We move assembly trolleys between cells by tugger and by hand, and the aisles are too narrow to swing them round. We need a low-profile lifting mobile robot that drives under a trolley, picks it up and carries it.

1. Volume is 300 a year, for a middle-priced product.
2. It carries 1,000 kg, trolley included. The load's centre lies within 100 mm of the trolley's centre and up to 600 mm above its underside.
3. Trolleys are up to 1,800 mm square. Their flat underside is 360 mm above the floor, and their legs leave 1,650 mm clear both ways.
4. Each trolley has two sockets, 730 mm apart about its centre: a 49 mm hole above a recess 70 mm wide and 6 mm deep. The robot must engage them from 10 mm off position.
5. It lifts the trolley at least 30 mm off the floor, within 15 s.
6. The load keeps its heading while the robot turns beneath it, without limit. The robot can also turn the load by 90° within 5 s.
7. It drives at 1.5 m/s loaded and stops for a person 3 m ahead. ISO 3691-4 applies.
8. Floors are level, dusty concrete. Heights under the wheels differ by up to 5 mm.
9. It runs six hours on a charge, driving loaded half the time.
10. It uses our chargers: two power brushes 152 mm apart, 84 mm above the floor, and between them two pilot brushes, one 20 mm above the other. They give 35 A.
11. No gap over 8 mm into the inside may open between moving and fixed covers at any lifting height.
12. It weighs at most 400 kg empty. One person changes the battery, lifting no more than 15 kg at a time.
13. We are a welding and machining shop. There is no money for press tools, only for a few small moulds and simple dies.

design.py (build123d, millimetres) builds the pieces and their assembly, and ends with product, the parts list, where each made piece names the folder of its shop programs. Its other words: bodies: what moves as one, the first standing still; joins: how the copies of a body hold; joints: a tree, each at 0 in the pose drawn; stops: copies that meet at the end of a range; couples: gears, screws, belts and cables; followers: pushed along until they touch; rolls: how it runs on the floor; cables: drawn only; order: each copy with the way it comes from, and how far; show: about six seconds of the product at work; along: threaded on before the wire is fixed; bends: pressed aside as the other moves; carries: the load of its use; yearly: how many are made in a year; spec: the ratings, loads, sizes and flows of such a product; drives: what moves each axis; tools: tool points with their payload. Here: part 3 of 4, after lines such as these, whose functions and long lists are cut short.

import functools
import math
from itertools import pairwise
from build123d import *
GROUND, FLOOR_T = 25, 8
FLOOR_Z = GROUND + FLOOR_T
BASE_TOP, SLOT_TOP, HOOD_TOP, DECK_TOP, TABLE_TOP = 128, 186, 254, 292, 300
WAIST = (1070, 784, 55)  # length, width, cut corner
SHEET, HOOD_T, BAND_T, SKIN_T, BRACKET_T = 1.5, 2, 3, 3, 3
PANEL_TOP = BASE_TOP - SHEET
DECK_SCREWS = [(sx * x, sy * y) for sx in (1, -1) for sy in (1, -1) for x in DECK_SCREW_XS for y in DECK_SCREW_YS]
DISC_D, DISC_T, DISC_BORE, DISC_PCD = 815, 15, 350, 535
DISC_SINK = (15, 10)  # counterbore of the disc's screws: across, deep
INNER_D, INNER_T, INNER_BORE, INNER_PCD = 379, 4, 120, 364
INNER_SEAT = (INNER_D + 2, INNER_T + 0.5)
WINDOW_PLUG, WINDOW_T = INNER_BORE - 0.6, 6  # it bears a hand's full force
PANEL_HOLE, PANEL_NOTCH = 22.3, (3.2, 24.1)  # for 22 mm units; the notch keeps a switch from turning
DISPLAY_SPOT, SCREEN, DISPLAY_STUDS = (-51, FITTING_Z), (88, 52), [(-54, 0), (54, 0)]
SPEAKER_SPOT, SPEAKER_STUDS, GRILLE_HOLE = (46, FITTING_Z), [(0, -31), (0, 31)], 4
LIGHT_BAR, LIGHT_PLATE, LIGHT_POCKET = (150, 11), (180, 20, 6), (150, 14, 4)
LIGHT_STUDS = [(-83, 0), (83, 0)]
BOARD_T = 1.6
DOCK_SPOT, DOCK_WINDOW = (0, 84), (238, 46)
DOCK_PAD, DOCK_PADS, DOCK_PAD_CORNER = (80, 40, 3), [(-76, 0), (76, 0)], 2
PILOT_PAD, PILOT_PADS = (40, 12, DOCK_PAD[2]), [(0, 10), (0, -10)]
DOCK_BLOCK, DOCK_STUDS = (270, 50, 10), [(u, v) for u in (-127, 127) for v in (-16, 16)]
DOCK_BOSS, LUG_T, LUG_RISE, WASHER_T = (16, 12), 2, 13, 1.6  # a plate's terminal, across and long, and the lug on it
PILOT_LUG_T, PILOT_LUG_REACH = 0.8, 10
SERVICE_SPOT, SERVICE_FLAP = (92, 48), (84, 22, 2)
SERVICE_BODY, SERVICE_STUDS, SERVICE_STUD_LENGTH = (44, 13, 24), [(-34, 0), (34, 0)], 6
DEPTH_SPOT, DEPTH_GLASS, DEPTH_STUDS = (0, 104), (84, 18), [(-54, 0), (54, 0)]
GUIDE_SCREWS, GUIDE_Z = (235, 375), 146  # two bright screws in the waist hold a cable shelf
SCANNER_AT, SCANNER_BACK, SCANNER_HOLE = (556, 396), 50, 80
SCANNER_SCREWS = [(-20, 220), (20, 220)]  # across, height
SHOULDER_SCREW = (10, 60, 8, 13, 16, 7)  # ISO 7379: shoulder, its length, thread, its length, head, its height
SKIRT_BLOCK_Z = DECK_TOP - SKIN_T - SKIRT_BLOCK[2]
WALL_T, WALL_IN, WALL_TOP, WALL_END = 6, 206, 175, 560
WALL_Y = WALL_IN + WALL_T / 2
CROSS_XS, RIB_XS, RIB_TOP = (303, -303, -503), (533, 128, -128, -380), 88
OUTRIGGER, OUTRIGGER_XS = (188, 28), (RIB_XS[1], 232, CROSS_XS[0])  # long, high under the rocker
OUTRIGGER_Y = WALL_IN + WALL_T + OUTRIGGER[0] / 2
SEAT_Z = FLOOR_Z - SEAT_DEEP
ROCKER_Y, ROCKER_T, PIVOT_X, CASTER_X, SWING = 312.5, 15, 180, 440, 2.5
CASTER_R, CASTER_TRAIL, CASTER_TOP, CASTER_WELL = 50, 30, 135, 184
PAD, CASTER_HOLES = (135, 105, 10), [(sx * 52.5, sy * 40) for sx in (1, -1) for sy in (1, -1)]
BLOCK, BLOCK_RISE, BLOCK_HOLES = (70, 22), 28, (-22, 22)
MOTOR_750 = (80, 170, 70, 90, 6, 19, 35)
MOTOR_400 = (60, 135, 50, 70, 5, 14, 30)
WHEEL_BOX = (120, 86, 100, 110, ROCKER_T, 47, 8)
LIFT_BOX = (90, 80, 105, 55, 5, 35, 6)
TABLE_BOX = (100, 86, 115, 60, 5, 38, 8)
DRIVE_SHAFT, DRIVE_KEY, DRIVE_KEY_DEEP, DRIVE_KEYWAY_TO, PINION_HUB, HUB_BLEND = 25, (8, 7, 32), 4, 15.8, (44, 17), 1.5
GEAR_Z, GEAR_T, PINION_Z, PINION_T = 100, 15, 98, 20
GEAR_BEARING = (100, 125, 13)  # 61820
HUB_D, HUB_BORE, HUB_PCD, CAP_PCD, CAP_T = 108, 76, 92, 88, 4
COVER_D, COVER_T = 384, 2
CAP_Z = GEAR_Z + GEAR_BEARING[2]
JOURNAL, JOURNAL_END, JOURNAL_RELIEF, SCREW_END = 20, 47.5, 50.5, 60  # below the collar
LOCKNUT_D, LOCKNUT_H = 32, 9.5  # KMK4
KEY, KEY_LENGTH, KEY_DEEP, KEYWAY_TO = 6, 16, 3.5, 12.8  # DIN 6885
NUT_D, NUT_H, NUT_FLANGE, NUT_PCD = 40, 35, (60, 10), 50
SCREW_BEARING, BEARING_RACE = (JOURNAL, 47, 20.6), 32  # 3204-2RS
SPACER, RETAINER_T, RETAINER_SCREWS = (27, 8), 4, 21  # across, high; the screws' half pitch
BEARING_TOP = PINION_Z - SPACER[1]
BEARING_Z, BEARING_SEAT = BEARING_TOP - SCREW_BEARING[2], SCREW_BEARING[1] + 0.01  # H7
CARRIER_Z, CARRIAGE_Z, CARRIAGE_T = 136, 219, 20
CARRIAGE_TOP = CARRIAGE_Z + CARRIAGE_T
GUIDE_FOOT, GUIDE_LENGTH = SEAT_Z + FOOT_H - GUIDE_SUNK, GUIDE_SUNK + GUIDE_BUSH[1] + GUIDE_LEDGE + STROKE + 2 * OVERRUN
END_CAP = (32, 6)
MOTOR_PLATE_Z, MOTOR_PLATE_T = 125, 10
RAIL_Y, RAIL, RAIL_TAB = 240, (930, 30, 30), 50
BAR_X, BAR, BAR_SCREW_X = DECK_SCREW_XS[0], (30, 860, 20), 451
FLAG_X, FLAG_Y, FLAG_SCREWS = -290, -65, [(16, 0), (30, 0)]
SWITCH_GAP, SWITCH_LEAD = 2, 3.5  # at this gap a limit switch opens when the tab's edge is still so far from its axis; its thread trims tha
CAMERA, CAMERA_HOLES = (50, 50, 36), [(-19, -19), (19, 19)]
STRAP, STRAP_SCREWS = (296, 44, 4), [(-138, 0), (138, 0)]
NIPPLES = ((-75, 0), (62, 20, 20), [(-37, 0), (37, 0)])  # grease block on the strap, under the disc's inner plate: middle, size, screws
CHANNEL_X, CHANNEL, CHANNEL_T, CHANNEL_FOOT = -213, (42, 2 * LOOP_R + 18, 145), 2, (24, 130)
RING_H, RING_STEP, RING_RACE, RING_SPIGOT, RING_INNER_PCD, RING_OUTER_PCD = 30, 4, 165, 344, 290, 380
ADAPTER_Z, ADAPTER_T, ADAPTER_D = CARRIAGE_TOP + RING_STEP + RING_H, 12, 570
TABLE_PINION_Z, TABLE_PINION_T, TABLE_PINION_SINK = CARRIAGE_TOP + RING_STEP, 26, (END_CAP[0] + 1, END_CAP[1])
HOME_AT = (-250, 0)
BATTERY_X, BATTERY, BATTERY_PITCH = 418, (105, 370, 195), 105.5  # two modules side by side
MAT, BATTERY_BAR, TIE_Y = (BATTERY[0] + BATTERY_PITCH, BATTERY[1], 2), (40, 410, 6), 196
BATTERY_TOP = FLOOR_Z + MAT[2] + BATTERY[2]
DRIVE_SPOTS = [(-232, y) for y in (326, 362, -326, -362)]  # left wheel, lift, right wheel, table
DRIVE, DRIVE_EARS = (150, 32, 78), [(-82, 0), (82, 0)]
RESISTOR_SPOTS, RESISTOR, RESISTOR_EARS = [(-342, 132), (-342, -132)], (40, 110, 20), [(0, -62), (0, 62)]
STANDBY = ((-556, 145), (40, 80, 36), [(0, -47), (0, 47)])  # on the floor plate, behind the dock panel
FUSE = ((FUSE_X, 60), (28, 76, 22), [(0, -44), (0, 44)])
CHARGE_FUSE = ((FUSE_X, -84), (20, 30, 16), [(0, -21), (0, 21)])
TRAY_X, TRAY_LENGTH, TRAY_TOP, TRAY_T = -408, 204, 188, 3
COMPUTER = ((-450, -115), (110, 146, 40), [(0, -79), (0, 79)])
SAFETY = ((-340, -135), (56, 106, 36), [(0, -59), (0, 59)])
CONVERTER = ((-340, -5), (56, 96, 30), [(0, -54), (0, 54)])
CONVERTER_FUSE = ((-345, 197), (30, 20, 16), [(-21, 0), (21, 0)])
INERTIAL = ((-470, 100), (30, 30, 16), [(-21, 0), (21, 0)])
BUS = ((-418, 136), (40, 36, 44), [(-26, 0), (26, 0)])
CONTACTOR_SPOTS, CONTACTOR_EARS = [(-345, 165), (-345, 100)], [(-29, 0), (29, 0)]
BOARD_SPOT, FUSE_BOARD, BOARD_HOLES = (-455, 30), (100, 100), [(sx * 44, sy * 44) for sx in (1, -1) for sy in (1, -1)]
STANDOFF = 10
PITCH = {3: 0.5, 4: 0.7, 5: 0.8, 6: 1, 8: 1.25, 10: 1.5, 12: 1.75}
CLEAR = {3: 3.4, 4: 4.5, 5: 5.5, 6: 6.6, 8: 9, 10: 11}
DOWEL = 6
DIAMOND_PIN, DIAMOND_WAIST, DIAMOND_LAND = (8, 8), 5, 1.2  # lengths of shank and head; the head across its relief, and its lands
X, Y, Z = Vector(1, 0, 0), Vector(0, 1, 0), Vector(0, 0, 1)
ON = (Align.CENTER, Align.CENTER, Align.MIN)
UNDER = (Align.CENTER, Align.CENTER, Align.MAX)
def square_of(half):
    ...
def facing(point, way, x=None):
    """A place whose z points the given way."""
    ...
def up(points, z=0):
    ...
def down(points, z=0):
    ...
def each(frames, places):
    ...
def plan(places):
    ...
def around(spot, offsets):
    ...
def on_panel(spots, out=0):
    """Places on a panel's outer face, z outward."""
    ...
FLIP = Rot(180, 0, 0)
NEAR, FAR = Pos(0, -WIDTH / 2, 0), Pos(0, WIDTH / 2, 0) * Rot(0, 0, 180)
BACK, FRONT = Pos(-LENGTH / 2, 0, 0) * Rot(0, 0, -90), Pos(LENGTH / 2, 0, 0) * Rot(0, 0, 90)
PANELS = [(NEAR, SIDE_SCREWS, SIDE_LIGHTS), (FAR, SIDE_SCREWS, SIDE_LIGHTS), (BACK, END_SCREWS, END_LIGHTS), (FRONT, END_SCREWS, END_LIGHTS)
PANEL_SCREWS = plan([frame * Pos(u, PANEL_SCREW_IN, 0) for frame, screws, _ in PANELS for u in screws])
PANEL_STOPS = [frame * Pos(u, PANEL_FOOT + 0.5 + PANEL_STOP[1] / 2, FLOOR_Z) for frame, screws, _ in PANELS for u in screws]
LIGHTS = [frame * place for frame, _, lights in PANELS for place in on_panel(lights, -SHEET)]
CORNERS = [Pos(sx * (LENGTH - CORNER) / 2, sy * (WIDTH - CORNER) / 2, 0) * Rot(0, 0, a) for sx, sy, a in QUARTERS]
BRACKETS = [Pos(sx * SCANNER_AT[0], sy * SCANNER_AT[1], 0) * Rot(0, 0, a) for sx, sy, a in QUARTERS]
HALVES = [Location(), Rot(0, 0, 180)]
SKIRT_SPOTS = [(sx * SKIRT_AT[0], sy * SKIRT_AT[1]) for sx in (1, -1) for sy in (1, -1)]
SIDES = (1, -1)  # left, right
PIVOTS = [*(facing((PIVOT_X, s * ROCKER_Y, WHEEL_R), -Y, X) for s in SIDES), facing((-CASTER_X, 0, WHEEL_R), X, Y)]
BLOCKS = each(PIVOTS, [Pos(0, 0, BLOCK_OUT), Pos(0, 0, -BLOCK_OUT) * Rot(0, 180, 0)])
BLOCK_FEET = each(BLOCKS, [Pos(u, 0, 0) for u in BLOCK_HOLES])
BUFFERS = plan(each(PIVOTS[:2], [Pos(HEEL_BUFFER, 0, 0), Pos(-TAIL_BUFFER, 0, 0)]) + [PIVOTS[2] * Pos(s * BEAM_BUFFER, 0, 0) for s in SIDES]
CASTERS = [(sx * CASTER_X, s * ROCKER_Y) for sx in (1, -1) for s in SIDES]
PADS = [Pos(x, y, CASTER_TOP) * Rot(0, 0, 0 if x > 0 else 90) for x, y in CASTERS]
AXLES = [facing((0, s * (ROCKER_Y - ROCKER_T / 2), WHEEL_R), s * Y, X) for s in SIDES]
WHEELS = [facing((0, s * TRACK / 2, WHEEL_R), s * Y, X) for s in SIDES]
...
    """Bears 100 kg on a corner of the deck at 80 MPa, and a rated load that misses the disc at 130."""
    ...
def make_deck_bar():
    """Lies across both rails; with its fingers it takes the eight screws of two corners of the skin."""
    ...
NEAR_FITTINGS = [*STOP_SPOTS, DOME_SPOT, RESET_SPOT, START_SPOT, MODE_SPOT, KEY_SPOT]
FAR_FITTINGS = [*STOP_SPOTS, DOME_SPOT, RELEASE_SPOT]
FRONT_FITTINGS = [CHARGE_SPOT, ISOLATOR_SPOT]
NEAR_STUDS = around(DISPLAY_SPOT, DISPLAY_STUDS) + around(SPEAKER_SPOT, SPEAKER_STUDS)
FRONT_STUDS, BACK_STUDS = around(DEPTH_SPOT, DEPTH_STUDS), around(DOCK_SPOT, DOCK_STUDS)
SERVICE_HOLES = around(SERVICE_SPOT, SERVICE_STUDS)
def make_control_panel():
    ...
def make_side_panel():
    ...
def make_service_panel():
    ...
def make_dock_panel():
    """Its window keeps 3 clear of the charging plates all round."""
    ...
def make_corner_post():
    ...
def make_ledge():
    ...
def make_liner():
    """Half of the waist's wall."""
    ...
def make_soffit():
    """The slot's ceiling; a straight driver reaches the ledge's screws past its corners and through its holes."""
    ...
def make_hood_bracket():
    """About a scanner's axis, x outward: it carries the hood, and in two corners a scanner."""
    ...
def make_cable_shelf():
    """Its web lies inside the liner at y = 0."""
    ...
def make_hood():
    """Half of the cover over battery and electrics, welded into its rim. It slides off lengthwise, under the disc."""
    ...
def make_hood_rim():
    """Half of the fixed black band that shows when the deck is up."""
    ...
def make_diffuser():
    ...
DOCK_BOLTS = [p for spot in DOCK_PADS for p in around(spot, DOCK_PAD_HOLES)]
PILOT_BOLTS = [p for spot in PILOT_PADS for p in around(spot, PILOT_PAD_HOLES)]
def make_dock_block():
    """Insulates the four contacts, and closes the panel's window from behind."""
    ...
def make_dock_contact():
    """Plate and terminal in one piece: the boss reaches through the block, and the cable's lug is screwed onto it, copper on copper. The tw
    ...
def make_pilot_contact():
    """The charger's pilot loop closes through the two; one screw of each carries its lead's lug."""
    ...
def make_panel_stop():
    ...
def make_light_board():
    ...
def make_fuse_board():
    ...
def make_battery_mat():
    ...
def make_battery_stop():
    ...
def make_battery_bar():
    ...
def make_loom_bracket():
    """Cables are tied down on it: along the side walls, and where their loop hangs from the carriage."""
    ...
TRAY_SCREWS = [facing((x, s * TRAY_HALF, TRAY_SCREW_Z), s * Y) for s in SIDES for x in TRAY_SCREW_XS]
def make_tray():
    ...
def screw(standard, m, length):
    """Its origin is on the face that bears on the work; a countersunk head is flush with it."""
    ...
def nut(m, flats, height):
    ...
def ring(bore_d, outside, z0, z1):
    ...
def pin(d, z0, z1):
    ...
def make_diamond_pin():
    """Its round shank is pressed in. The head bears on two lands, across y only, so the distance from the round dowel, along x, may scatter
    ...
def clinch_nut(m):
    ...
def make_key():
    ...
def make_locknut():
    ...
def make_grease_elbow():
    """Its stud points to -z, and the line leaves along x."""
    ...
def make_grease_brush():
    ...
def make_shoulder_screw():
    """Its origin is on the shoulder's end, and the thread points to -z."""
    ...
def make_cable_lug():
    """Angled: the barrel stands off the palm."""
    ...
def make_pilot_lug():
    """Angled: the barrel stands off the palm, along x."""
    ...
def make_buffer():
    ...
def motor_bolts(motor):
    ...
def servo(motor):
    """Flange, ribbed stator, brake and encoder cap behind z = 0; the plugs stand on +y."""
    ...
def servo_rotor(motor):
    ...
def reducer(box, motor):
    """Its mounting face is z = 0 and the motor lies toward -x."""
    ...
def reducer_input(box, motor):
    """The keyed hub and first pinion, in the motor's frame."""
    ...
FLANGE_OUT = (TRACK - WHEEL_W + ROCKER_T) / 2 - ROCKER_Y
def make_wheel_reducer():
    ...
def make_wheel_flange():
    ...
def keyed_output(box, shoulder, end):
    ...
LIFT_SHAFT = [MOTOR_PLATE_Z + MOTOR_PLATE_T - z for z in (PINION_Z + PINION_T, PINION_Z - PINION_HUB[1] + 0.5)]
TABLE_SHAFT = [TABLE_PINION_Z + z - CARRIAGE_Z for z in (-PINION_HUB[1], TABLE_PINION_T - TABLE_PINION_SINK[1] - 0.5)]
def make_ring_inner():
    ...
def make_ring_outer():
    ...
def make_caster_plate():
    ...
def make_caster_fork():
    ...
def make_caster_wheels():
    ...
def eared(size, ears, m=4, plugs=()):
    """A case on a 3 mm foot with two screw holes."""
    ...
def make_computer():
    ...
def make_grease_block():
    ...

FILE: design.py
def make_contactor():
    with BuildPart() as part:
        Cylinder(21, 32, align=ON)
        with BuildSketch():
            SlotCenterToCenter(2 * CONTACTOR_EARS[1][0], 14)
        extrude(amount=3)
        with Locations((0, -12, 32), (0, 12, 32)):
            Cylinder(6, 14, align=ON)
        bore(down(CONTACTOR_EARS), CLEAR[4], 3)
    return part.part


def make_battery():
    with BuildPart() as part:
        Box(*BATTERY, align=ON)
        fillet(part.edges().filter_by(Axis.Z), 8)
        with Locations(*((0, s * BATTERY[1] / 2, 160) for s in SIDES)):  # power, charging and data sockets
            Box(72, 20, 30)
        with Locations((0, 0, BATTERY[2])):  # carrying strap
            Box(20, 150, 14, align=ON)
            Box(20, 120, 12, align=ON, mode=Mode.SUBTRACT)
    return part.part


def make_scanner():
    """Upside down: the case above the soffit, the optics in the slot."""
    low = SLOT_TOP + 3
    with BuildPart() as part:
        with BuildSketch(Plane.XY.offset(low)):
            Circle(43)
            Rectangle(SCANNER_BACK, 86, align=(Align.MAX, Align.CENTER))
        extrude(amount=50)
        revolve(half_section([(0, 142), (28, 142), (32, 146), (37, 178), (37, low), (0, low)]), Axis.Z)
        bore([facing((-SCANNER_BACK, y, z), -X) for y, z in SCANNER_SCREWS], 5, 10)
    return part.part


def make_code_camera():
    with BuildPart() as part:
        Box(*CAMERA, align=ON)
        Cylinder(15, CAMERA[2] + 14, align=ON)
        bore(down(CAMERA_HOLES), CLEAR[4], CAMERA[2])
    return part.part


def behind_panel(face, body, studs):
    """A unit on two clinch studs: z = 0 is the panel's inner face, and its front fills a window."""
    with BuildPart() as part:
        Box(*body, align=UNDER)
        Box(*(2 * abs(v) + 10 if v else 16 for v in studs[1]), 7, align=UNDER)
        if face:
            Box(*face, SHEET, align=ON)
        bore(up(studs), CLEAR[3], 7)
    return part.part


BARREL = 34  # how far the M22x1 barrel of a fitting reaches behind the panel's face


def fitting(head, bar=None):
    """A unit for a 22 mm hole: a turned head, and a grip (size, height of its middle) if it has one."""
    with BuildPart() as part:
        revolve(half_section([(0, -BARREL), (11, -BARREL), (11, 0), *head, (0, head[-1][1])]), Axis.Z)
        if bar:
            with Locations((0, 0, bar[1])):
                Box(*bar[0])
    return part.part


BEZEL = [(14, 0), (14, 3), (12, 5), (10, 5)]


def make_isolator():
    """Goes in from behind the panel; its handle passes the hole and the ring nut."""
    with BuildPart() as part:
        revolve(half_section([(0, -BARREL), (23, -BARREL), (23, -SHEET), (11, -SHEET), (11, 4), (0, 4)]), Axis.Z)
        with Locations((0, 0, 4)):
            Box(19, 6, 12, align=ON)
    return part.part


def make_isolator_ring():
    return turned([(11, 0), (22, 0), (22, 3), (14, 4), (11, 4)])


def make_service_port():
    """Its frame and shut flap lie on the panel's face, z = 0; the sockets and two studs pass through."""
    plain = plate(SERVICE_FLAP, [], 0, 2)
    with BuildPart() as part:
        add(plain)
        Box(*SERVICE_BODY, align=UNDER)
        with Locations(*SERVICE_STUDS):
            Cylinder(1.5, SERVICE_STUD_LENGTH, align=UNDER)
    return part.part


def make_stop_button():
    return fitting([(13, 0), (13, 6), (10, 6), (10, 11), (15, 11), (15, 16), (12, 19), (5, 20.5)])


def make_stop_collar():
    return turned([(PANEL_HOLE / 2, 0), (30, 0), (30, 3), (26, 10), (22, 10), (20, 1.5), (PANEL_HOLE / 2, 1.5)])


def make_dome():
    with BuildPart() as part:
        with BuildSketch(Plane.XZ):
            with BuildLine():
                Polyline((0, 20), (0, -BARREL), (11, -BARREL), (11, 0), (27.5, 0), (27.5, 6))
                Spline((27.5, 6), (19, 16), (0, 20), tangents=((0, 1), (-1, 0)))
            make_face()
        revolve(axis=Axis.Z)
    return part.part


def make_key_switch():
    plain = fitting(BEZEL, ((2.5, 18, 22), 15))
    with BuildPart() as part:
        add(plain)
        with Locations((0, -17, 21)):
            Box(2, 20, 2)
        with Locations((0, -32, 21)):
            Cylinder(8, 2)
        with Locations((0, -44, 21)):
            Box(6, 12, 2)
    return part.part


def make_release_switch():
    """Without its key, nothing stands out that a foot could turn."""
    plain = fitting(BEZEL)
    with BuildPart() as part:
        add(plain)
        Box(2.5, 9, 10, mode=Mode.SUBTRACT)
    return part.part


# ================================================================ where the fasteners go
CAP, FLAT, BUTTON = "ISO4762", "ISO10642", "ISO7380"
GUIDE_TOP = GUIDE_FOOT + GUIDE_LENGTH
CAMERAS = [Pos(0, 0, CAP_Z + CAP_T + CAMERA[2]) * FLIP * Rot(0, 0, 90), Pos(0, 0, CARRIAGE_Z)]
DOCK = BACK * on_panel([DOCK_SPOT], -SHEET)[0]
LIGHT_SPOTS = [frame * place for frame, _, lights in PANELS for spot in lights for place in on_panel(around(spot, LIGHT_STUDS))]
UNIT_SPOTS = each([NEAR], on_panel(NEAR_STUDS)) + each([FRONT], on_panel(FRONT_STUDS))
DOCK_SPOTS = each([BACK], on_panel(BACK_STUDS))
FITTINGS = each([NEAR], on_panel(NEAR_FITTINGS)) + each([FAR], on_panel(FAR_FITTINGS)) + each([FRONT], on_panel(FRONT_FITTINGS))
STOPS, DOMES = [FITTINGS[k] for k in (0, 1, 7, 8)], [FITTINGS[k] for k in (2, 9)]
SHELVES = each(HALVES, [Pos(0, SHEET - WAIST[1] / 2, 0)])
SHELF_HOLES = each(SHELVES, on_panel([(x, GUIDE_Z) for x in GUIDE_SCREWS]))
SWITCHES = [*(facing((FLAG_X - SWITCH_GAP, y, z), X) for y, z in SWITCH_SPOTS), Pos(*HOME_AT, ADAPTER_Z - 2)]
END_CAPS = up(GUIDE_SPOTS, GUIDE_TOP) + down([LIFT_AT], PINION_Z - PINION_HUB[1]) + up([TABLE_AT], TABLE_PINION_Z + TABLE_PINION_T - TABLE_PINION_SINK[1])
LUGS = each([DOCK], [Pos(u, v, -DOCK_BOSS[1]) * Rot(0, 180, 0) for u, v in DOCK_PADS])
PILOT_LUGS = each([DOCK], down(PILOT_BOLTS[::2], -DOCK_BLOCK[2]))
CONTACT_NUTS = each([DOCK], down(DOCK_BOLTS + PILOT_BOLTS[1::2], -DOCK_BLOCK[2])) + each(PILOT_LUGS, [Pos(0, 0, PILOT_LUG_T)])

SCREWS = {
    "Block screw": (FLAT, 8, 25, down(plan(BLOCK_FEET), GROUND)),
    "Caster screw": (CAP, 10, 16, each(PADS, down(CASTER_HOLES, -6))),
    "Reducer screw": (FLAT, 8, 30, each(AXLES, up(square_of(WHEEL_BOX[5]), ROCKER_T))),
    "Wheel screw": (CAP, 10, 25, each(WHEELS, up(WHEEL_BOLTS, WEB_FACE))),
    "Motor screw": (CAP, 6, 20, each(MOTORS[:3], down(motor_bolts(MOTOR_750), -8))),
    "Table motor screw": (CAP, 5, 20, each(MOTORS[3:], down(motor_bolts(MOTOR_400), -8))),
    "Guard screw": (FLAT, 5, 12, down(GUARD_FEET, GROUND)),
    "Foot screw": (FLAT, 8, 25, down(FOOT_BOLTS, GROUND)),
    "Post screw": (FLAT, 8, 80, down(GUIDE_SPOTS, GROUND)),
    "Cap screw": (FLAT, 8, 25, each(END_CAPS, [Pos(0, 0, END_CAP[1])])),
    "Retainer screw": (BUTTON, 5, 16, each(STATIONS, up(RETAINER_BOLTS, BEARING_TOP + RETAINER_T))),
    "Nut screw": (BUTTON, 5, 20, each(STATIONS, down(NUT_BOLTS, CARRIER_Z - NUT_FLANGE[1]))),
    "Hub screw": (FLAT, 6, 20, down(HUB_SCREWS, GROUND)),
    "Hub cap screw": (CAP, 5, 16, up(CAP_BOLTS, CAP_Z + CAP_T + COVER_T)),
    "Camera screw": (CAP, 4, 40, up(CAMERA_HOLES, CAP_Z + CAP_T + CAMERA[2]) + up(CAMERA_HOLES, CARRIAGE_Z + CAMERA[2])),
    "Lift reducer screw": (FLAT, 6, 20, down(around(LIFT_AT, square_of(LIFT_BOX[5])), MOTOR_PLATE_Z)),
    "Stand screw": (CAP, 8, 110, up(STAND_BOLTS, MOTOR_PLATE_Z + MOTOR_PLATE_T)),
    "Channel screw": (CAP, 5, 8, up(CHANNEL_BOLTS, SEAT_Z + CHANNEL_T)),
    "Carrier screw": (CAP, 8, 35, up(CARRIER_BOLTS, CARRIAGE_TOP)),
    "Table reducer screw": (FLAT, 8, 35, up(TABLE_BOX_SCREWS, CARRIAGE_TOP)),
    "Hanger screw": (CAP, 5, 12, each([HANGER], LOOM_SCREWS)),
    "Grease block screw": (CAP, 4, 8, up(NIPPLE_BOLTS, CARRIAGE_Z + 3)),
    "Strap screw": (CAP, 5, 16, down(STRAP_SCREWS, CARRIAGE_Z - STRAP[2])),
    "Flag screw": (CAP, 5, 16, down(FLAG_BOLTS, CARRIAGE_Z - BRACKET_T)),
    "Ring screw": (CAP, 10, 35, up(RING_BOLTS, CARRIAGE_TOP + RING_H - 11)),
    "Adapter screw": (FLAT, 10, 30, up(ADAPTER_BOLTS, ADAPTER_Z + ADAPTER_T)),
    "Disc screw": (CAP, 8, 16, up(DISC_BOLTS, TABLE_TOP - DISC_SINK[1])),
    "Inner plate screw": (FLAT, 4, 12, up(INNER_SCREWS, TABLE_TOP - INNER_SEAT[1] + INNER_T)),
    "Cone screw": (CAP, 8, 25, up(CONE_SPOTS, TABLE_TOP + CONE_H - CONE_SINK[1])),
    "Rail screw": (CAP, 8, 45, up(RAIL_BOLTS, CARRIAGE_TOP + RAIL[2])),
    "Bar screw": (FLAT, 6, 35, up(BAR_BOLTS, DECK_TOP - SKIN_T)),
    "Deck screw": (FLAT, 4, 12, up(DECK_SCREWS, DECK_TOP)),
    "Panel screw": (BUTTON, 5, 8, up(PANEL_SCREWS, BASE_TOP)),
    "Corner screw": (FLAT, 5, 20, down(CORNER_FEET, GROUND)),
    "Ledge screw": (BUTTON, 5, 12, up(CORNER_HEADS, BASE_TOP)),
    "Shelf screw": (BUTTON, 5, 8, each(SHELF_HOLES, [Pos(0, 0, SHEET)])),

    "Scanner screw": (CAP, 5, 10, each(BRACKETS[:2], [facing((-SCANNER_BACK - BRACKET_T, y, z), -X) for y, z in SCANNER_SCREWS])),
    "Hood screw": (BUTTON, 5, 8, up(HOOD_SCREWS, HOOD_TOP)),
    "Drive screw": (CAP, 5, 10, up(DRIVE_SCREWS, FLOOR_Z + 3)),
    "Tray screw": (CAP, 5, 10, TRAY_SCREWS),
    "Loom screw": (CAP, 5, 8, each(LOOM_BRACKETS, LOOM_SCREWS)),
    "Unit screw": (CAP, 4, 8, up(UNIT_SCREWS, TRAY_TOP + 3)),
    "Board screw": (BUTTON, 3, 6, up(around(BOARD_SPOT, BOARD_HOLES), TRAY_TOP - TRAY_T + STANDOFF + BOARD_T)),
    "Contact screw": (FLAT, 4, 20, each([DOCK], up(DOCK_BOLTS + PILOT_BOLTS, DOCK_PAD[2]))),
    "Lug screw": (CAP, 6, 12, each(LUGS, [Pos(0, 0, LUG_T + WASHER_T)])),
}


def screws(name):
    standard, m, length, places = SCREWS[name]
    return [place * screw(standard, m, length) for place in places]


def copies(places, piece, z=0):
    return [place * Pos(0, 0, z) * piece for place in places]


def behind(places, depth):
    """Places for nuts, so far behind a panel's outer face."""
    return [place * Pos(0, 0, -depth) * FLIP for place in places]


def toward(spot, other, z):
    """An upright place whose x points to the other spot."""
    return facing((*spot, z), Z, Vector(other) - Vector(spot))


def crosswise(x):
    return facing((x - WALL_T / 2, 0, 0), X, Y)


if __name__ == "__main__":
    clinch, dowel, diamond, camera = clinch_nut(5), pin(DOWEL, 0, 16), make_diamond_pin(), make_code_camera()
    assembly = Compound(children=[
        Pos(0, 0, GROUND) * make_floor_plate(),  # Floor plate-1
        *copies([facing((0, s * WALL_Y + WALL_T / 2, 0), -Y, X) for s in SIDES], make_side_wall()),  # Side wall
        *copies(map(crosswise, CROSS_XS), make_cross_wall()),  # Cross wall
        *copies(map(crosswise, RIB_XS), make_rib()),  # Rib
        *copies([facing((x - s * WALL_T / 2, s * OUTRIGGER_Y, 0), s * X, s * Y) for x in OUTRIGGER_XS for s in SIDES], make_outrigger()),  # Outrigger
        *copies(DUST_SHEETS, make_dust_sheet()),  # Dust sheet
        *copies(up(ROUND_PINS, GROUND), dowel),  # Dowel
        *copies(up(BUFFERS, FLOOR_Z), make_buffer()),  # Buffer
        *copies(PIVOTS[:2], make_rocker()),  # Rocker
        PIVOTS[2] * make_caster_beam(),  # Caster beam-1
        *copies(PIVOTS, make_trunnion()),  # Trunnion
        *copies(BLOCKS, make_pivot_block()),  # Pivot block
        *copies(BLOCKS, make_pivot_bush(), -BLOCK[1] / 2),  # Pivot bush
        *copies(PADS, make_caster_pad()),  # Caster pad
        *copies(PADS, make_caster_plate()),  # Caster plate
        *copies(up(CASTERS, CASTER_TOP), make_caster_fork()),  # Caster fork
        *copies([facing((x - CASTER_TRAIL, y, CASTER_R), Y) for x, y in CASTERS], make_caster_wheels()),  # Caster wheels
        *copies(AXLES, make_wheel_reducer()),  # Wheel reducer
        *copies(MOTORS[:2], reducer_input(WHEEL_BOX, MOTOR_750)),  # Wheel reducer input
        *copies(AXLES, make_wheel_flange()),  # Wheel flange
        *copies(MOTORS[:3], servo(MOTOR_750)),  # Motor
        *copies(MOTORS[:3], servo_rotor(MOTOR_750)),  # Rotor
        *copies(WHEELS, make_wheel_hub()),  # Wheel hub
        *copies(WHEELS, make_tyre()),  # Tyre
        *copies(GUARDS, make_wheel_guard()),  # Wheel guard
        *copies(up(GUARD_FEET, FLOOR_Z + SHEET), clinch),  # Guard nut
        Pos(0, 0, SEAT_Z) * make_gear_hub(),  # Gear hub-1
        Pos(0, 0, GEAR_Z) * ring(GEAR_BEARING[0], 112, 0, GEAR_BEARING[2]),  # Gear bearing inner-1
        Pos(0, 0, GEAR_Z) * ring(112.1, GEAR_BEARING[1], 0, GEAR_BEARING[2]),  # Gear bearing outer-1
        Pos(0, 0, GEAR_Z) * make_central_gear(),  # Central gear-1
        Pos(0, 0, CAP_Z) * make_hub_cap(),  # Hub cap-1
        Pos(0, 0, CAP_Z + CAP_T) * make_gear_cover(),  # Gear cover-1
        *copies(STATIONS, make_lift_foot(), SEAT_Z),  # Lift foot
        *copies(STATIONS, ring(JOURNAL, BEARING_RACE, 0, SCREW_BEARING[2]), BEARING_Z),  # Screw bearing inner
        *copies(STATIONS, ring(BEARING_RACE + 0.1, SCREW_BEARING[1], 0, SCREW_BEARING[2]), BEARING_Z),  # Screw bearing outer
        *copies(STATIONS, make_bearing_retainer(), BEARING_TOP),  # Bearing retainer
        *copies(STATIONS, make_spacer(), BEARING_TOP),  # Spacer
        *copies(STATIONS, make_sealing_cap(), SEAT_Z + 1),  # Sealing cap
        *copies(each(STATIONS, down([(0, 0)], BEARING_Z)), make_locknut()),  # Locknut
        *copies(SPINDLES, make_lift_screw(), PINION_Z + PINION_T),  # Lift screw
        *copies(each(SPINDLES, [Pos(JOURNAL / 2 - KEY_DEEP, 0, 0)]), make_key(), PINION_Z + PINION_T / 2),  # Key
        *copies(SPINDLES, make_lift_pinion(), PINION_Z),  # Lift pinion
        LIFT_SPIN * Pos(0, 0, PINION_Z) * make_drive_pinion(),  # Drive pinion-1
        *copies(STATIONS, make_lift_nut(), CARRIER_Z),  # Lift nut
        *copies(STATIONS, make_nut_carrier(), CARRIER_Z),  # Nut carrier
        *copies(ELBOWS, make_grease_elbow()),  # Grease elbow
        facing((*CHANNEL_AT, BRUSH_Z), X) * make_grease_brush(),  # Grease brush-1
        *copies(up(GUIDE_SPOTS, CARRIER_Z), make_guide_bush()),  # Guide bush
        *copies(up(GUIDE_SPOTS, GUIDE_FOOT), make_guide_post()),  # Guide post
        *copies(END_CAPS, make_end_cap()),  # End cap
        Pos(*CHANNEL_AT, SEAT_Z) * make_loop_channel(),  # Loop channel-1
        Pos(*LIFT_AT, SEAT_Z) * make_drive_stand(),  # Drive stand-1
        Pos(*STAND_PINS[0], MOTOR_PLATE_Z - DIAMOND_PIN[0]) * dowel,  # Stand dowel-1
        toward(*STAND_PINS[::-1], MOTOR_PLATE_Z - DIAMOND_PIN[0]) * diamond,  # Diamond pin-1
        Pos(*LIFT_AT, MOTOR_PLATE_Z) * make_motor_plate(),  # Motor plate-1
        LIFT_MOUNT * reducer(LIFT_BOX, MOTOR_750),  # Lift reducer-1
        MOTORS[2] * reducer_input(LIFT_BOX, MOTOR_750),  # Lift reducer input-1
        LIFT_SPIN * Pos(0, 0, MOTOR_PLATE_Z + MOTOR_PLATE_T) * FLIP * keyed_output(LIFT_BOX, *LIFT_SHAFT),  # Lift reducer output-1
        Pos(0, 0, CARRIAGE_Z) * make_carriage(),  # Carriage-1
        Pos(FLAG_X, FLAG_Y, CARRIAGE_Z) * make_flag(),  # Flag-1
        *copies(SWITCHES, pin(12, -60, 0)),  # Switch
        *copies([*(facing((CROSS_XS[1] - WALL_T / 2, y, z), -X) for y, z in SWITCH_SPOTS), Pos(*HOME_AT, CARRIAGE_TOP)], nut(12, 18, 6)),  # Switch nut
        Pos(0, 0, CARRIAGE_Z - STRAP[2]) * make_camera_strap(),  # Camera strap-1
        *copies(CAMERAS, camera),  # Code camera
        Pos(*NIPPLES[0], CARRIAGE_Z) * make_grease_block(),  # Grease block-1
        TABLE_MOUNT * reducer(TABLE_BOX, MOTOR_400),  # Table reducer-1
        MOTORS[3] * reducer_input(TABLE_BOX, MOTOR_400),  # Table reducer input-1
        TABLE_SPIN * Pos(0, 0, CARRIAGE_Z) * keyed_output(TABLE_BOX, *TABLE_SHAFT),  # Table reducer output-1
        MOTORS[3] * servo(MOTOR_400),  # Table motor-1
        MOTORS[3] * servo_rotor(MOTOR_400),  # Table rotor-1
        TABLE_SPIN * Pos(0, 0, TABLE_PINION_Z) * make_table_pinion(),  # Table pinion-1
        Pos(0, 0, CARRIAGE_TOP) * make_ring_inner(),  # Slewing ring inner-1
        Pos(0, 0, CARRIAGE_TOP) * make_ring_outer(),  # Slewing ring gear-1
        Pos(0, 0, ADAPTER_Z) * make_adapter(),  # Adapter-1
        Pos(*DISC_DOWELS[0], ADAPTER_Z + 3) * dowel,  # Disc dowel-1
        toward(*DISC_DOWELS[::-1], ADAPTER_Z + 3) * diamond,  # Diamond pin-2
        *copies([toward(*pair, GROUND) for pair in zip(DIAMOND_PINS, ROUND_PINS)], diamond),  # Diamond pin
        Pos(0, 0, TABLE_TOP - DISC_T) * make_disc(),  # Disc-1
        Pos(0, 0, TABLE_TOP - INNER_SEAT[1]) * make_inner_plate(),  # Inner plate-1
        Pos(0, 0, TABLE_TOP - INNER_SEAT[1] + INNER_T - WINDOW_T) * make_window(),  # Window-1
        *copies(up(CONE_SPOTS, TABLE_TOP), make_cone()),  # Cone
        *copies([Pos(0, s * RAIL_Y, CARRIAGE_TOP) for s in SIDES], make_deck_rail()),  # Deck rail
        *copies(each(HALVES, [Pos(BAR_X, 0, CARRIAGE_TOP + RAIL[2])]), make_deck_bar()),  # Deck bar
        Pos(0, 0, DECK_TOP) * make_deck_skin(),  # Deck skin-1
        *copies(each([NEAR, FAR], on_panel([(0, SLOT_TOP)], -BAND_T)), make_side_band()),  # Side band
        *copies(each([BACK, FRONT], on_panel([(0, SLOT_TOP)], -BAND_T)), make_end_band()),  # End band
        *copies(up(SKIRT_SPOTS, SKIRT_BLOCK_Z), make_skirt_block()),  # Skirt block
        *copies(down(SKIRT_SPOTS, SKIRT_BLOCK_Z), make_shoulder_screw()),  # Skirt screw
        *copies(HALVES, make_drop_skirt()),  # Drop skirt
        NEAR * make_control_panel(),  # Control panel-1
        FAR * make_side_panel(),  # Side panel-1
        BACK * make_dock_panel(),  # Dock panel-1
        FRONT * make_service_panel(),  # Service panel-1
        *copies(CORNERS, make_corner_post(), FLOOR_Z),  # Corner post
        Pos(0, 0, PANEL_TOP) * make_ledge(),  # Ledge-1
        *copies(PANEL_STOPS, make_panel_stop()),  # Panel stop
        *copies(down(PANEL_SCREWS, PANEL_TOP - SHEET), clinch),  # Panel nut
        *copies(HALVES, make_liner(), BASE_TOP),  # Liner
        Pos(0, 0, SLOT_TOP) * make_soffit(),  # Soffit-1
        *copies(BRACKETS, make_hood_bracket()),  # Hood bracket
        *copies(SHELVES, make_cable_shelf()),  # Cable shelf
        *copies(behind(SHELF_HOLES, SHEET), clinch),  # Shelf nut
        *copies(down(HOOD_SCREWS, HOOD_TOP - HOOD_T - BRACKET_T), clinch),  # Hood nut
        *copies(HALVES, make_hood(), HOOD_TOP),  # Hood
        *copies(HALVES, make_hood_rim()),  # Hood rim
        *copies(BRACKETS[:2], make_scanner()),  # Scanner
        *copies(LIGHTS, make_diffuser()),  # Diffuser
        *copies(LIGHTS, make_light_board(), -LIGHT_PLATE[2] - BOARD_T),  # Light board
        *copies(behind(LIGHT_SPOTS + UNIT_SPOTS, 0), pin(3, 0, 12)),  # Stud
        *copies(behind(DOCK_SPOTS, 0), pin(3, 0, 15)),  # Dock stud
        *copies(behind(LIGHT_SPOTS, SHEET + LIGHT_PLATE[2] + BOARD_T) + behind(UNIT_SPOTS, SHEET + 7) + behind(DOCK_SPOTS, SHEET + DOCK_BLOCK[2]), nut(3, 5.5, 2.4)),  # Stud nut
        *copies(STOPS, make_stop_collar()),  # Stop collar
        *copies(STOPS, make_stop_button(), 1.5),  # Stop button
        *copies(DOMES, make_dome()),  # Antenna
        FITTINGS[3] * fitting(BEZEL + [(10, 7)]),  # Reset button-1
        FITTINGS[4] * fitting(BEZEL + [(10, 7)]),  # Start button-1
        FITTINGS[5] * fitting(BEZEL, ((6, 22, 12), 10)),  # Mode switch-1
        FITTINGS[6] * make_key_switch(),  # Key switch-1
        FITTINGS[10] * make_release_switch(),  # Release switch-1
        FITTINGS[11] * fitting([(19, 0), (19, 6), (17, 8)]),  # Charging socket-1
        FITTINGS[12] * make_isolator(),  # Isolator-1
        FITTINGS[12] * make_isolator_ring(),  # Isolator ring-1
        *copies(behind(FITTINGS[:12], SHEET), ring(22, 28, 0, 6)),  # Fitting nut
        BACK * on_panel([SERVICE_SPOT])[0] * make_service_port(),  # Service port-1
        *copies(behind(each([BACK], on_panel(SERVICE_HOLES)), SHEET), nut(3, 5.5, 2.4)),  # Port nut
        NEAR * on_panel([DISPLAY_SPOT], -SHEET)[0] * behind_panel(SCREEN, (SCREEN[0] + 8, SCREEN[1] + 8, 24), DISPLAY_STUDS),  # Display-1
        NEAR * on_panel([SPEAKER_SPOT], -SHEET)[0] * behind_panel(None, (50, 50, 24), SPEAKER_STUDS),  # Speaker-1
        FRONT * on_panel([DEPTH_SPOT], -SHEET)[0] * behind_panel(DEPTH_GLASS, (90, 25, 25), DEPTH_STUDS),  # Depth camera-1
        DOCK * Pos(0, 0, -DOCK_BLOCK[2]) * make_dock_block(),  # Dock block-1
        *copies(each([DOCK], up(DOCK_PADS)), make_dock_contact()),  # Dock contact
        *copies(each([DOCK], up(PILOT_PADS)), make_pilot_contact()),  # Pilot contact
        *copies(PILOT_LUGS, make_pilot_lug()),  # Pilot lug
        *copies(CONTACT_NUTS, nut(4, 7, 3.2)),  # Contact nut
        *copies(LUGS, make_cable_lug()),  # Cable lug
        *copies(LUGS, ring(6.4, 14, 0, WASHER_T), LUG_T),  # Lug washer
        Pos(BATTERY_X, 0, FLOOR_Z) * make_battery_mat(),  # Battery mat-1
        *copies(BATTERY_STOPS, make_battery_stop()),  # Battery stop
        *copies([Pos(x, 0, FLOOR_Z + MAT[2]) for x in MODULE_XS], make_battery()),  # Battery
        Pos(BATTERY_X, 0, BATTERY_TOP) * make_battery_bar(),  # Battery bar-1
        *copies(up(TIES, GROUND + 220), pin(8, -220, 0)),  # Tie rod
        *copies(up(TIES, BATTERY_TOP + BATTERY_BAR[2]), nut(8, 13, 6.8)),  # Tie nut
        *copies(up(DRIVE_SPOTS, FLOOR_Z), eared(DRIVE, DRIVE_EARS, 5, [((x, 0, DRIVE[2]), (26, 16, 16)) for x in (-62, -22, 17)])),  # Servo drive
        *copies(up(RESISTOR_SPOTS, FLOOR_Z), eared(RESISTOR, RESISTOR_EARS, 5)),  # Brake resistor
        Pos(*STANDBY[0], FLOOR_Z) * eared(*STANDBY[1:], 5),  # Standby battery-1
        Location() * make_tray(),  # Tray-1
        *copies(down(UNIT_SCREWS, TRAY_TOP - TRAY_T), clinch_nut(4)),  # Unit nut
        *copies([*LOOM_BRACKETS, HANGER], make_loom_bracket()),  # Loom bracket
        Pos(*COMPUTER[0], TRAY_TOP) * make_computer(),  # Computer-1
        Pos(*SAFETY[0], TRAY_TOP) * eared(*SAFETY[1:], plugs=[((x, 0, SAFETY[1][2]), (10, 80, 8)) for x in (-18, 18)]),  # Safety controller-1
        Pos(*CONVERTER[0], TRAY_TOP) * eared(*CONVERTER[1:], plugs=[((-CONVERTER[1][0] / 2, 0, 16), (4, 70, 12))]),  # Converter-1
        Pos(*FUSE[0], FLOOR_Z) * eared(*FUSE[1:], 5),  # Main fuse-1
        Pos(*CHARGE_FUSE[0], FLOOR_Z) * eared(*CHARGE_FUSE[1:], 5),  # Charge fuse-1
        Pos(*CONVERTER_FUSE[0], TRAY_TOP) * eared(*CONVERTER_FUSE[1:]),  # Converter fuse-1
        Pos(*INERTIAL[0], TRAY_TOP) * eared(*INERTIAL[1:]),  # Inertial unit-1
        Pos(*BUS[0], TRAY_TOP) * eared(*BUS[1:]),  # Bus block-1
        *copies(up(CONTACTOR_SPOTS, TRAY_TOP), make_contactor()),  # Contactor
        *copies(up(around(BOARD_SPOT, BOARD_HOLES), TRAY_TOP - TRAY_T), ring(3, 4.2, 0, STANDOFF)),  # Standoff
        Pos(*BOARD_SPOT, TRAY_TOP - TRAY_T + STANDOFF) * make_fuse_board(),  # Fuse board-1
        *screws("Block screw"),  # Block screw
        *screws("Caster screw"),  # Caster screw
        *screws("Reducer screw"),  # Reducer screw
        *screws("Wheel screw"),  # Wheel screw
        *screws("Motor screw"),  # Motor screw
        *screws("Table motor screw"),  # Table motor screw
        *screws("Guard screw"),  # Guard screw
        *screws("Foot screw"),  # Foot screw
        *screws("Post screw"),  # Post screw
        *screws("Cap screw"),  # Cap screw
        *screws("Retainer screw"),  # Retainer screw
        *screws("Nut screw"),  # Nut screw
        *screws("Hub screw"),  # Hub screw
        *screws("Hub cap screw"),  # Hub cap screw
        *screws("Camera screw"),  # Camera screw
        *screws("Lift reducer screw"),  # Lift reducer screw
        *screws("Stand screw"),  # Stand screw
        *screws("Channel screw"),  # Channel screw
        *screws("Carrier screw"),  # Carrier screw
        *screws("Table reducer screw"),  # Table reducer screw
        *screws("Hanger screw"),  # Hanger screw
        *screws("Grease block screw"),  # Grease block screw
        *screws("Strap screw"),  # Strap screw
        *screws("Flag screw"),  # Flag screw
        *screws("Ring screw"),  # Ring screw
        *screws("Adapter screw"),  # Adapter screw
        *screws("Disc screw"),  # Disc screw
        *screws("Inner plate screw"),  # Inner plate screw
        *screws("Cone screw"),  # Cone screw
        *screws("Rail screw"),  # Rail screw
        *screws("Bar screw"),  # Bar screw
        *screws("Deck screw"),  # Deck screw
        *screws("Panel screw"),  # Panel screw
        *screws("Corner screw"),  # Corner screw
        *screws("Ledge screw"),  # Ledge screw
        *screws("Shelf screw"),  # Shelf screw
        *screws("Scanner screw"),  # Scanner screw
        *screws("Hood screw"),  # Hood screw
        *screws("Drive screw"),  # Drive screw
        *screws("Tray screw"),  # Tray screw
        *screws("Loom screw"),  # Loom screw
        *screws("Unit screw"),  # Unit screw
        *screws("Board screw"),  # Board screw
        *screws("Contact screw"),  # Contact screw
        *screws("Lug screw"),  # Lug screw
    ])


# ================================================================ the product
def some(name, first, last=None):
    return [f"{name}-{k}" for k in range(first, (last or first) + 1)]


def share(name, k, count):
    """The k-th lot of so many copies."""
    return some(name, (k - 1) * count + 1, k * count)


def every(name):
    return some(name, 1, len(SCREWS[name][3]))


def one(k, *names):
    return [f"{name}-{k}" for name in names]


def made(name, material, finish, threads=()):
    return {name: {"folder": name.lower().replace(" ", "_"), "material": material, "finish": finish, **({"threads": threads} if threads else {})}}


def unit(text, finish, grams, threads=(), **more):
    return {"bought": text, "finish": finish, "grams": grams, **({"threads": list(threads)} if threads else {}), **more}


def thread(place, m, length, male=False, pitch=None):
    """A thread that runs down from a place."""
    return {"male": male, "d": m, "pitch": pitch or PITCH[m], "from": list(place.position), "to": list((place * Pos(0, 0, -length)).position)}


def reducer_threads(box, motor):
    face = facing((-box[2], 0, -box[1] / 2), -X)
    return [thread(p, box[6], 2.5 * box[6]) for p in up(square_of(box[5]))] + [thread(p, motor[4], 14) for p in each([face], up(motor_bolts(motor)))]


def panel_unit(text, finish, grams):
    return unit(text, finish, grams, [thread(Location(), 22, BARREL, True, 1)])


S235, S355, DC01, BRONZE = "mild steel S235", "structural steel S355", "steel DC01", "phosphor bronze"
AL_PLATE, AL_SHEET, AL_BAR = "aluminium 6061-T6", "aluminium 5052-H32", "aluminium 6063-T6"
BLACK, SILVER, FRAME_GREY, ANODISED, DARK = "#101012 paint", "#d2d5db paint", "#c4c5c2 paint", "aluminium", "#1c1c1f plastic"
WHEEL_REDUCER = "flat right-angle hypoid gear reducer 20:1, 100 mm output flange, 80 Nm rated, 160 Nm peak, 8 kN radial"
LIFT_REDUCER = "flat right-angle hypoid gear reducer 30:1, keyed 25 mm shaft, 70 Nm rated, 140 Nm peak"
TABLE_REDUCER = "flat right-angle hypoid gear reducer 80:1, keyed 25 mm shaft, 120 Nm rated, 240 Nm peak"
SERVO_750 = "servo motor 48 V 750 W, 2.4 Nm, 3000 rpm, with 24 V 2.4 Nm spring brake and absolute safety encoder with a second, sine-cosine output"
SERVO_400 = "servo motor 48 V 400 W, 1.27 Nm, 3000 rpm, with 24 V 1.3 Nm spring brake and absolute encoder"
CASTER = "twin-wheel swivel castor 100 mm, 400 kg, plate holes 105 x 80"
ANGULAR_BEARING = "double-row angular contact ball bearing 3204-2RS, sealed and greased for life"
SLEWING_RING = "four-point ball slewing ring bearing, sealed, 140 outside teeth module 3"

PIECES = {
    **made("Floor plate", S355, FRAME_GREY, [thread(p, 8, FLOOR_T) for p in down(TIES)]), **made("Side wall", S355, FRAME_GREY),
    **made("Cross wall", S355, FRAME_GREY, [thread(p, 12, WALL_T, pitch=1) for p in down(SWITCH_SPOTS)]),
    **made("Rib", S355, FRAME_GREY), **made("Outrigger", S355, FRAME_GREY),
    **made("Rocker", S355, "zinc steel"), **made("Caster beam", S355, "zinc steel"), **made("Caster pad", S355, "zinc steel"), **made("Trunnion", S355, "zinc steel"),
    **made("Pivot block", S355, "zinc steel"),
    **made("Wheel hub", S355, "zinc steel"), **made("Tyre", "TPU", "#b8742a plastic"), **made("Wheel guard", DC01, BLACK),
    **made("Gear hub", AL_PLATE, ANODISED), **made("Central gear", "steel C45", "blackened steel"), **made("Hub cap", S235, "zinc steel"),
    **made("Gear cover", AL_SHEET, ANODISED),
    **made("Lift foot", AL_PLATE, ANODISED), **made("Lift screw", "steel C45", "blackened steel"), **made("Lift nut", BRONZE, "bronze"),
    **made("Lift pinion", "case-hardening steel 16MnCr5", "blackened steel"), **made("Nut carrier", AL_PLATE, ANODISED),

    **made("Drive pinion", "case-hardening steel 16MnCr5", "blackened steel"), **made("Guide post", "hardened shaft steel", "steel"), **made("End cap", "steel C45", "blackened steel"),
    **made("Drive stand", AL_PLATE, ANODISED), **made("Motor plate", S235, "zinc steel"), **made("Loop channel", DC01, "zinc steel"),
    **made("Carriage", AL_PLATE, ANODISED, [thread(p, 12, CARRIAGE_T, pitch=1) for p in down([HOME_AT])]),
    **made("Flag", DC01, "zinc steel"), **made("Camera strap", S235, "zinc steel"),
    **made("Table pinion", "case-hardening steel 16MnCr5", "blackened steel"), **made("Adapter", AL_PLATE, ANODISED), **made("Disc", AL_PLATE, "#d6d7d9 paint"),
    **made("Inner plate", AL_PLATE, "#c4bdbc paint"), **made("Window", "acrylic", "#8d8d94 plastic"), **made("Cone", "stainless steel 303", "stainless steel"),
    **made("Deck rail", AL_PLATE, ANODISED), **made("Deck bar", AL_PLATE, ANODISED), **made("Deck skin", AL_SHEET, SILVER),
    **made("Side band", AL_SHEET, BLACK), **made("End band", AL_SHEET, BLACK),
    **made("Control panel", DC01, BLACK), **made("Side panel", DC01, BLACK), **made("Service panel", DC01, BLACK), **made("Dock panel", DC01, BLACK),
    **made("Corner post", AL_BAR, SILVER), **made("Ledge", DC01, BLACK), **made("Liner", DC01, BLACK), **made("Soffit", DC01, BLACK),
    **made("Hood bracket", DC01, BLACK), **made("Cable shelf", DC01, "zinc steel"), **made("Hood", AL_SHEET, BLACK), **made("Hood rim", AL_SHEET, BLACK),
    **made("Panel stop", S235, FRAME_GREY), **made("Loom bracket", DC01, "zinc steel"),
    **made("Diffuser", "acrylic", "#8fa2ff plastic"), **made("Light board", "FR4", "white plastic"), **made("Fuse board", "FR4", "green plastic"),
    **made("Dock block", "phenolic laminate", "black plastic"), **made("Dock contact", "copper", "copper"),
    **made("Battery mat", "rubber EPDM", "black rubber"), **made("Battery stop", S235, FRAME_GREY), **made("Battery bar", S235, "zinc steel"),
    **made("Tray", AL_SHEET, ANODISED), **made("Dust sheet", AL_SHEET, ANODISED),
    **made("Bearing retainer", S235, "zinc steel"), **made("Spacer", "steel C45", "blackened steel"),
    **made("Drop skirt", AL_SHEET, BLACK), **made("Skirt block", AL_BAR, SILVER), **made("Pilot contact", "copper", "nickel"),
    **{name: {"bought": f"{standard} M{m}x{length}"} for name, (standard, m, length, _) in SCREWS.items()},
    **{name: {"bought": f"{BUTTON} M5x{SCREWS[name][2]}", "finish": "blackened steel"} for name in ("Ledge screw", "Panel screw", "Hood screw")},
    "Deck screw": {"bought": f"{FLAT} M4x{SCREWS['Deck screw'][2]}", "finish": "zinc steel"}, "Contact screw": {"bought": f"{FLAT} M4x{SCREWS['Contact screw'][2]}", "finish": "nickel"},
    **{name: {"bought": "ISO2338 6x16"} for name in ("Dowel", "Stand dowel", "Disc dowel")},
    "Diamond pin": unit("diamond locating dowel pin 6 x 16, hardened and ground, shank r6, head g6", "steel", 3),
    "Standoff": {"bought": f"STANDOFF M3x{STANDOFF}"}, "Unit nut": {"bought": "CLINCH M4"},
    **{name: {"bought": "CLINCH M5"} for name in ("Guard nut", "Shelf nut", "Panel nut", "Hood nut")},
    "Stud": {"bought": "STUD M3x12", "finish": "blackened steel"}, "Dock stud": {"bought": "STUD M3x15", "finish": "blackened steel"}, "Stud nut": {"bought": "ISO4032 M3"},
    "Port nut": {"bought": "ISO4032 M3"}, "Contact nut": {"bought": "ISO4032 M4"}, "Tie rod": {"bought": "ROD M8x220"}, "Tie nut": {"bought": "ISO4032 M8"}, "Switch nut": {"bought": "ISO4035 M12x1"},
    "Screw bearing inner": unit(ANGULAR_BEARING, "steel", 65), "Screw bearing outer": unit(ANGULAR_BEARING, "steel", 95),
    "Sealing cap": unit("sealing cap 40 x 7, NBR on steel", "black rubber", 10, material="rubber NBR"),
    "Skirt screw": unit("shoulder screw ISO 7379 10 x 60, M8", "blackened steel", 50, [thread(Location(), *SHOULDER_SCREW[2:4], True)]),
    "Gear bearing inner": unit("ball bearing 61820-2RS", "steel", 140), "Gear bearing outer": unit("ball bearing 61820-2RS", "steel", 170),
    "Locknut": unit("self-locking shaft nut KMK4 M20x1", "zinc steel", 30, [thread(Pos(0, 0, LOCKNUT_H), JOURNAL, LOCKNUT_H, pitch=1)]),
    "Pivot bush": unit("oil-filled sintered bronze flanged bush ISO 2795, 30 x 38 x 25", "bronze", 85, material="sintered bronze"),
    "Guide bush": unit("self-lubricating graphite-plugged bronze bush 25 x 32 x 30", "bronze", 70, material=BRONZE),
    "Grease block": unit("five-way grease block with DIN 71412 nipples and outlets for 4 mm line", "aluminium", 90),
    "Grease brush": unit("lubricating brush 16 mm, M6 inside", "brass", 8, [thread(Pos(0, 0, 5), 6, 5)]),
    "Grease elbow": unit("swivel elbow M6 for 4 mm grease line", "brass", 10, [thread(Location(), 6, 6, True)]),
    "Key": unit("parallel key DIN 6885 A 6x6x16", "steel", 4), "Lug washer": unit("conical spring washer DIN 6796 M6", "zinc steel", 2),
    "Cable lug": unit("angled tubular cable lug 10 mm2 for M6, tinned", "nickel", 6, material="copper"),
    "Pilot lug": unit("angled crimp ring terminal 0.75 mm2 for M4, tinned", "nickel", 1, material="copper"),
    "Buffer": unit("polyurethane rubber buffer 20 x 30, 90 Shore A, 300 N/mm, with M6 stud", "black rubber", 20, [thread(Location(), 6, FLOOR_T, True)], material="TPU"),
    "Caster plate": unit(CASTER, "zinc steel", 850), "Caster fork": unit(CASTER, "zinc steel", 800), "Caster wheels": unit(CASTER, "#b8742a plastic", 750),
    "Motor": unit(SERVO_750, DARK, 2500), "Rotor": unit(SERVO_750, "steel", 800),
    "Table motor": unit(SERVO_400, DARK, 1350), "Table rotor": unit(SERVO_400, "steel", 400),
    "Wheel reducer": unit(WHEEL_REDUCER, "aluminium", 3200, reducer_threads(WHEEL_BOX, MOTOR_750)), "Wheel reducer input": unit(WHEEL_REDUCER, "steel", 300),
    "Wheel flange": unit(WHEEL_REDUCER, "steel", 1700, [thread(p, 10, 20) for p in up(WHEEL_BOLTS, FLANGE_OUT)]),
    "Lift reducer": unit(LIFT_REDUCER, "aluminium", 2700, reducer_threads(LIFT_BOX, MOTOR_750)), "Lift reducer input": unit(LIFT_REDUCER, "steel", 250),
    "Lift reducer output": unit(LIFT_REDUCER, "steel", 650, [thread(Pos(0, 0, LIFT_SHAFT[1]), 8, 22)]),
    "Table reducer": unit(TABLE_REDUCER, "aluminium", 3200, reducer_threads(TABLE_BOX, MOTOR_400)), "Table reducer input": unit(TABLE_REDUCER, "steel", 150),
    "Table reducer output": unit(TABLE_REDUCER, "steel", 750, [thread(Pos(0, 0, TABLE_SHAFT[1]), 8, 22)]),
    "Slewing ring inner": unit(SLEWING_RING, "steel", 9000), "Slewing ring gear": unit(SLEWING_RING, "steel", 11500, [thread(p, 10, 24) for p in up(ADAPTER_BOLTS, RING_STEP + RING_H)]),
    "Switch": unit("inductive proximity switch M12x1, 24 V, break contact, 4 mm range on all metals (factor 1)", "nickel", 30, [thread(Location(), 12, 60, True, 1)]),
    "Code camera": unit("code reading camera 24 V 4 W with ring light", "#2b3f66 plastic", 150),
    "Depth camera": unit("depth camera 5 V 3 W, USB", DARK, 80),
    "Scanner": unit("safety laser scanner 275 degrees, 24 V 4 W, PL d, 3 m protective field, 70 ms, with Ethernet for its ranges", DARK, 670, [thread(facing((-SCANNER_BACK, y, z), -X), 5, 10) for y, z in SCANNER_SCREWS]),
    "Stop collar": unit("guard collar 60 mm for stop button", "#d9b021 plastic", 15),
    "Stop button": panel_unit("emergency stop push button 22 mm, two NC contacts, 24 V 3 A", "#b3241c plastic", 45),
    "Antenna": panel_unit("dome antenna, 2.4 and 5 GHz, 22 mm mount", "#e8e8ea plastic", 60),
    "Reset button": panel_unit("one-piece lit push button 22 mm, 24 V", "#d9c04a plastic", 30), "Start button": panel_unit("one-piece lit push button 22 mm, 24 V", "#4f9a55 plastic", 30),
    "Mode switch": panel_unit("one-piece selector switch 22 mm, two poles, 24 V", "#3a3a3c plastic", 35), "Key switch": panel_unit("one-piece key switch 22 mm, two poles, 24 V, with keys", "nickel", 60),
    "Release switch": panel_unit("one-piece key switch 22 mm, spring return (hold to run), one NO and one positive-opening NC contact, 24 V 3 A", "nickel", 50),
    "Charging socket": panel_unit("charging socket 60 V 30 A, two poles and a pilot contact, touch-proof, with cap", "#7d3a30 plastic", 50),
    "Isolator": unit("battery isolator switch 60 V 100 A, 22 mm neck", DARK, 140, [thread(Pos(0, 0, 4), 22, 4 + SHEET, True, 1)]),
    "Isolator ring": unit("front ring nut M22x1, 44 across", "#a08a2c plastic", 8, [thread(Pos(0, 0, 4), 22, 4, pitch=1)]),
    "Service port": unit("Ethernet panel socket in a flat frame with flap, two M3 studs", "#dcd6d4 plastic", 35, [thread(p, 3, SERVICE_STUD_LENGTH, True) for p in up(SERVICE_STUDS)]),
    "Fitting nut": unit("panel ring nut M22x1", "black plastic", 3, [thread(Pos(0, 0, 6), 22, 6, pitch=1)]),
    "Display": unit("touch display 4 inch, 24 V 3 W", "#eef2fb plastic", 180), "Speaker": unit("loudspeaker 8 ohm 5 W", DARK, 90),
    "Battery": unit("LiFePO4 battery module 51.2 V 25 Ah with BMS protection, fuse, thermistors and charge contactor", "#30343a paint", 12000),
    "Standby battery": unit("NiMH standby battery 24 V 0.8 Ah with charger and fuse", "#30343a paint", 380),
    "Brake resistor": unit("aluminium-cased braking resistor 2.7 ohm 100 W, 2 kJ pulse, with thermal cut-out", "aluminium", 170),
    "Servo drive": unit("servo drive 48 V, 25 A, 75 A peak, with soft start, safe stop 1 and 2, safe torque off, chopper, brake output on a supply of its own, and release input", "#3b3e44 paint", 480),
    "Computer": unit("fanless navigation computer 24 V 35 W with radio, CAN, four Ethernet ports and digital outputs", "#2a2c30 paint", 900),
    "Safety controller": unit("safety controller 24 V 3 W, PL e, with a speed monitor for two sine-cosine encoders, timed safety outputs, 2 A brake outputs and contactor monitoring", "#e0b818 plastic", 250),
    "Converter": unit("DC-DC converter 48 V to 24 V 240 W", "aluminium", 350), "Main fuse": unit("fuse 100 A 80 V in holder", DARK, 90),
    "Inertial unit": unit("inertial measurement unit 5 V", "#c2552a plastic", 25), "Bus block": unit("two-pole distribution block 125 A with four 40 A 58 V blade fuses", "#8a8d90 plastic", 130),
    "Charge fuse": unit("fuse 30 A 80 V in holder", DARK, 35), "Converter fuse": unit("fuse 10 A 80 V in holder", DARK, 35),
    "Contactor": unit("DC contactor 100 A with mirror contact, 24 V 4 W coil with suppressor", DARK, 190),
}

ARMS = ["left rocker", "right rocker", "beam"]
ARM_STOPS = list(zip(ARMS, ["Rocker-1", "Rocker-2", "Caster beam-1"], [("Floor plate-1", "Outrigger-5"), ("Floor plate-1", "Outrigger-6"), some("Side wall", 1, 2)]))
CASTER_ARMS = [0, 1, 2, 2]


def caster_seat(k):
    return one(k, "Caster pad", "Caster plate") + share("Caster screw", k, 4)


BODIES = {"frame": ["Floor plate-1"]}
for k, side in enumerate(("left", "right"), 1):
    BODIES[f"{side} rocker"] = one(k, "Rocker", "Trunnion", "Wheel reducer", "Motor") + caster_seat(k) + share("Reducer screw", k, 4) + share("Motor screw", k, 4)
    BODIES[f"{side} wheel"] = one(k, "Wheel flange", "Wheel hub", "Tyre") + share("Wheel screw", k, 6)
    BODIES[f"{side} rotor"] = one(k, "Rotor", "Wheel reducer input")
BODIES["beam"] = ["Caster beam-1", "Trunnion-3"] + caster_seat(3) + caster_seat(4)
for k in range(1, 5):
    BODIES[f"swivel {k}"], BODIES[f"caster {k}"] = one(k, "Caster fork"), one(k, "Caster wheels")
    BODIES[f"screw {k}"] = one(k, "Lift screw", "Lift pinion", "Key", "Spacer", "Locknut", "Screw bearing inner")
BODIES |= {
    "central gear": one(1, "Central gear", "Gear bearing outer"),
    "lift pinion": ["Lift reducer output-1", "Drive pinion-1", *one(5, "End cap", "Cap screw")],
    "lift rotor": ["Rotor-3", "Lift reducer input-1"],
    "deck": [*one(1, "Carriage", "Flag", "Camera strap", "Table reducer", "Table motor", "Slewing ring inner", "Deck skin", "Grease block"), "Code camera-2", "Loom bracket-7", *one(3, "Switch", "Switch nut"),
             *(c for k in range(1, 5) for c in one(k, "Nut carrier", "Lift nut", "Guide bush", "Grease elbow", "Skirt block", "Skirt screw")), *(c for k in (1, 2) for c in one(k, "Deck rail", "Deck bar", "Side band", "End band")),
             *some("Camera screw", 3, 4), *(c for name in ("Nut screw", "Carrier screw", "Table reducer screw", "Table motor screw", "Strap screw", "Flag screw", "Ring screw",
                                                           "Hanger screw", "Grease block screw", "Rail screw", "Bar screw", "Deck screw") for c in every(name))],
    "skirt": some("Drop skirt", 1, 2),
    "table": [*one(1, "Slewing ring gear", "Adapter", "Disc", "Inner plate", "Window"), *some("Cone", 1, 2), "Disc dowel-1", "Diamond pin-2",
              *(c for name in ("Adapter screw", "Disc screw", "Inner plate screw", "Cone screw") for c in every(name))],
    "table pinion": one(1, "Table reducer output", "Table pinion") + one(6, "End cap", "Cap screw"),
    "table rotor": one(1, "Table rotor", "Table reducer input"),
}

LIGHT_PANELS = ["Control panel-1", "Side panel-1", "Dock panel-1", "Service panel-1"]
FLOOR_PINS = some("Dowel", 1, len(ROUND_PINS)) + some("Diamond pin", 3, 2 + len(DIAMOND_PINS))
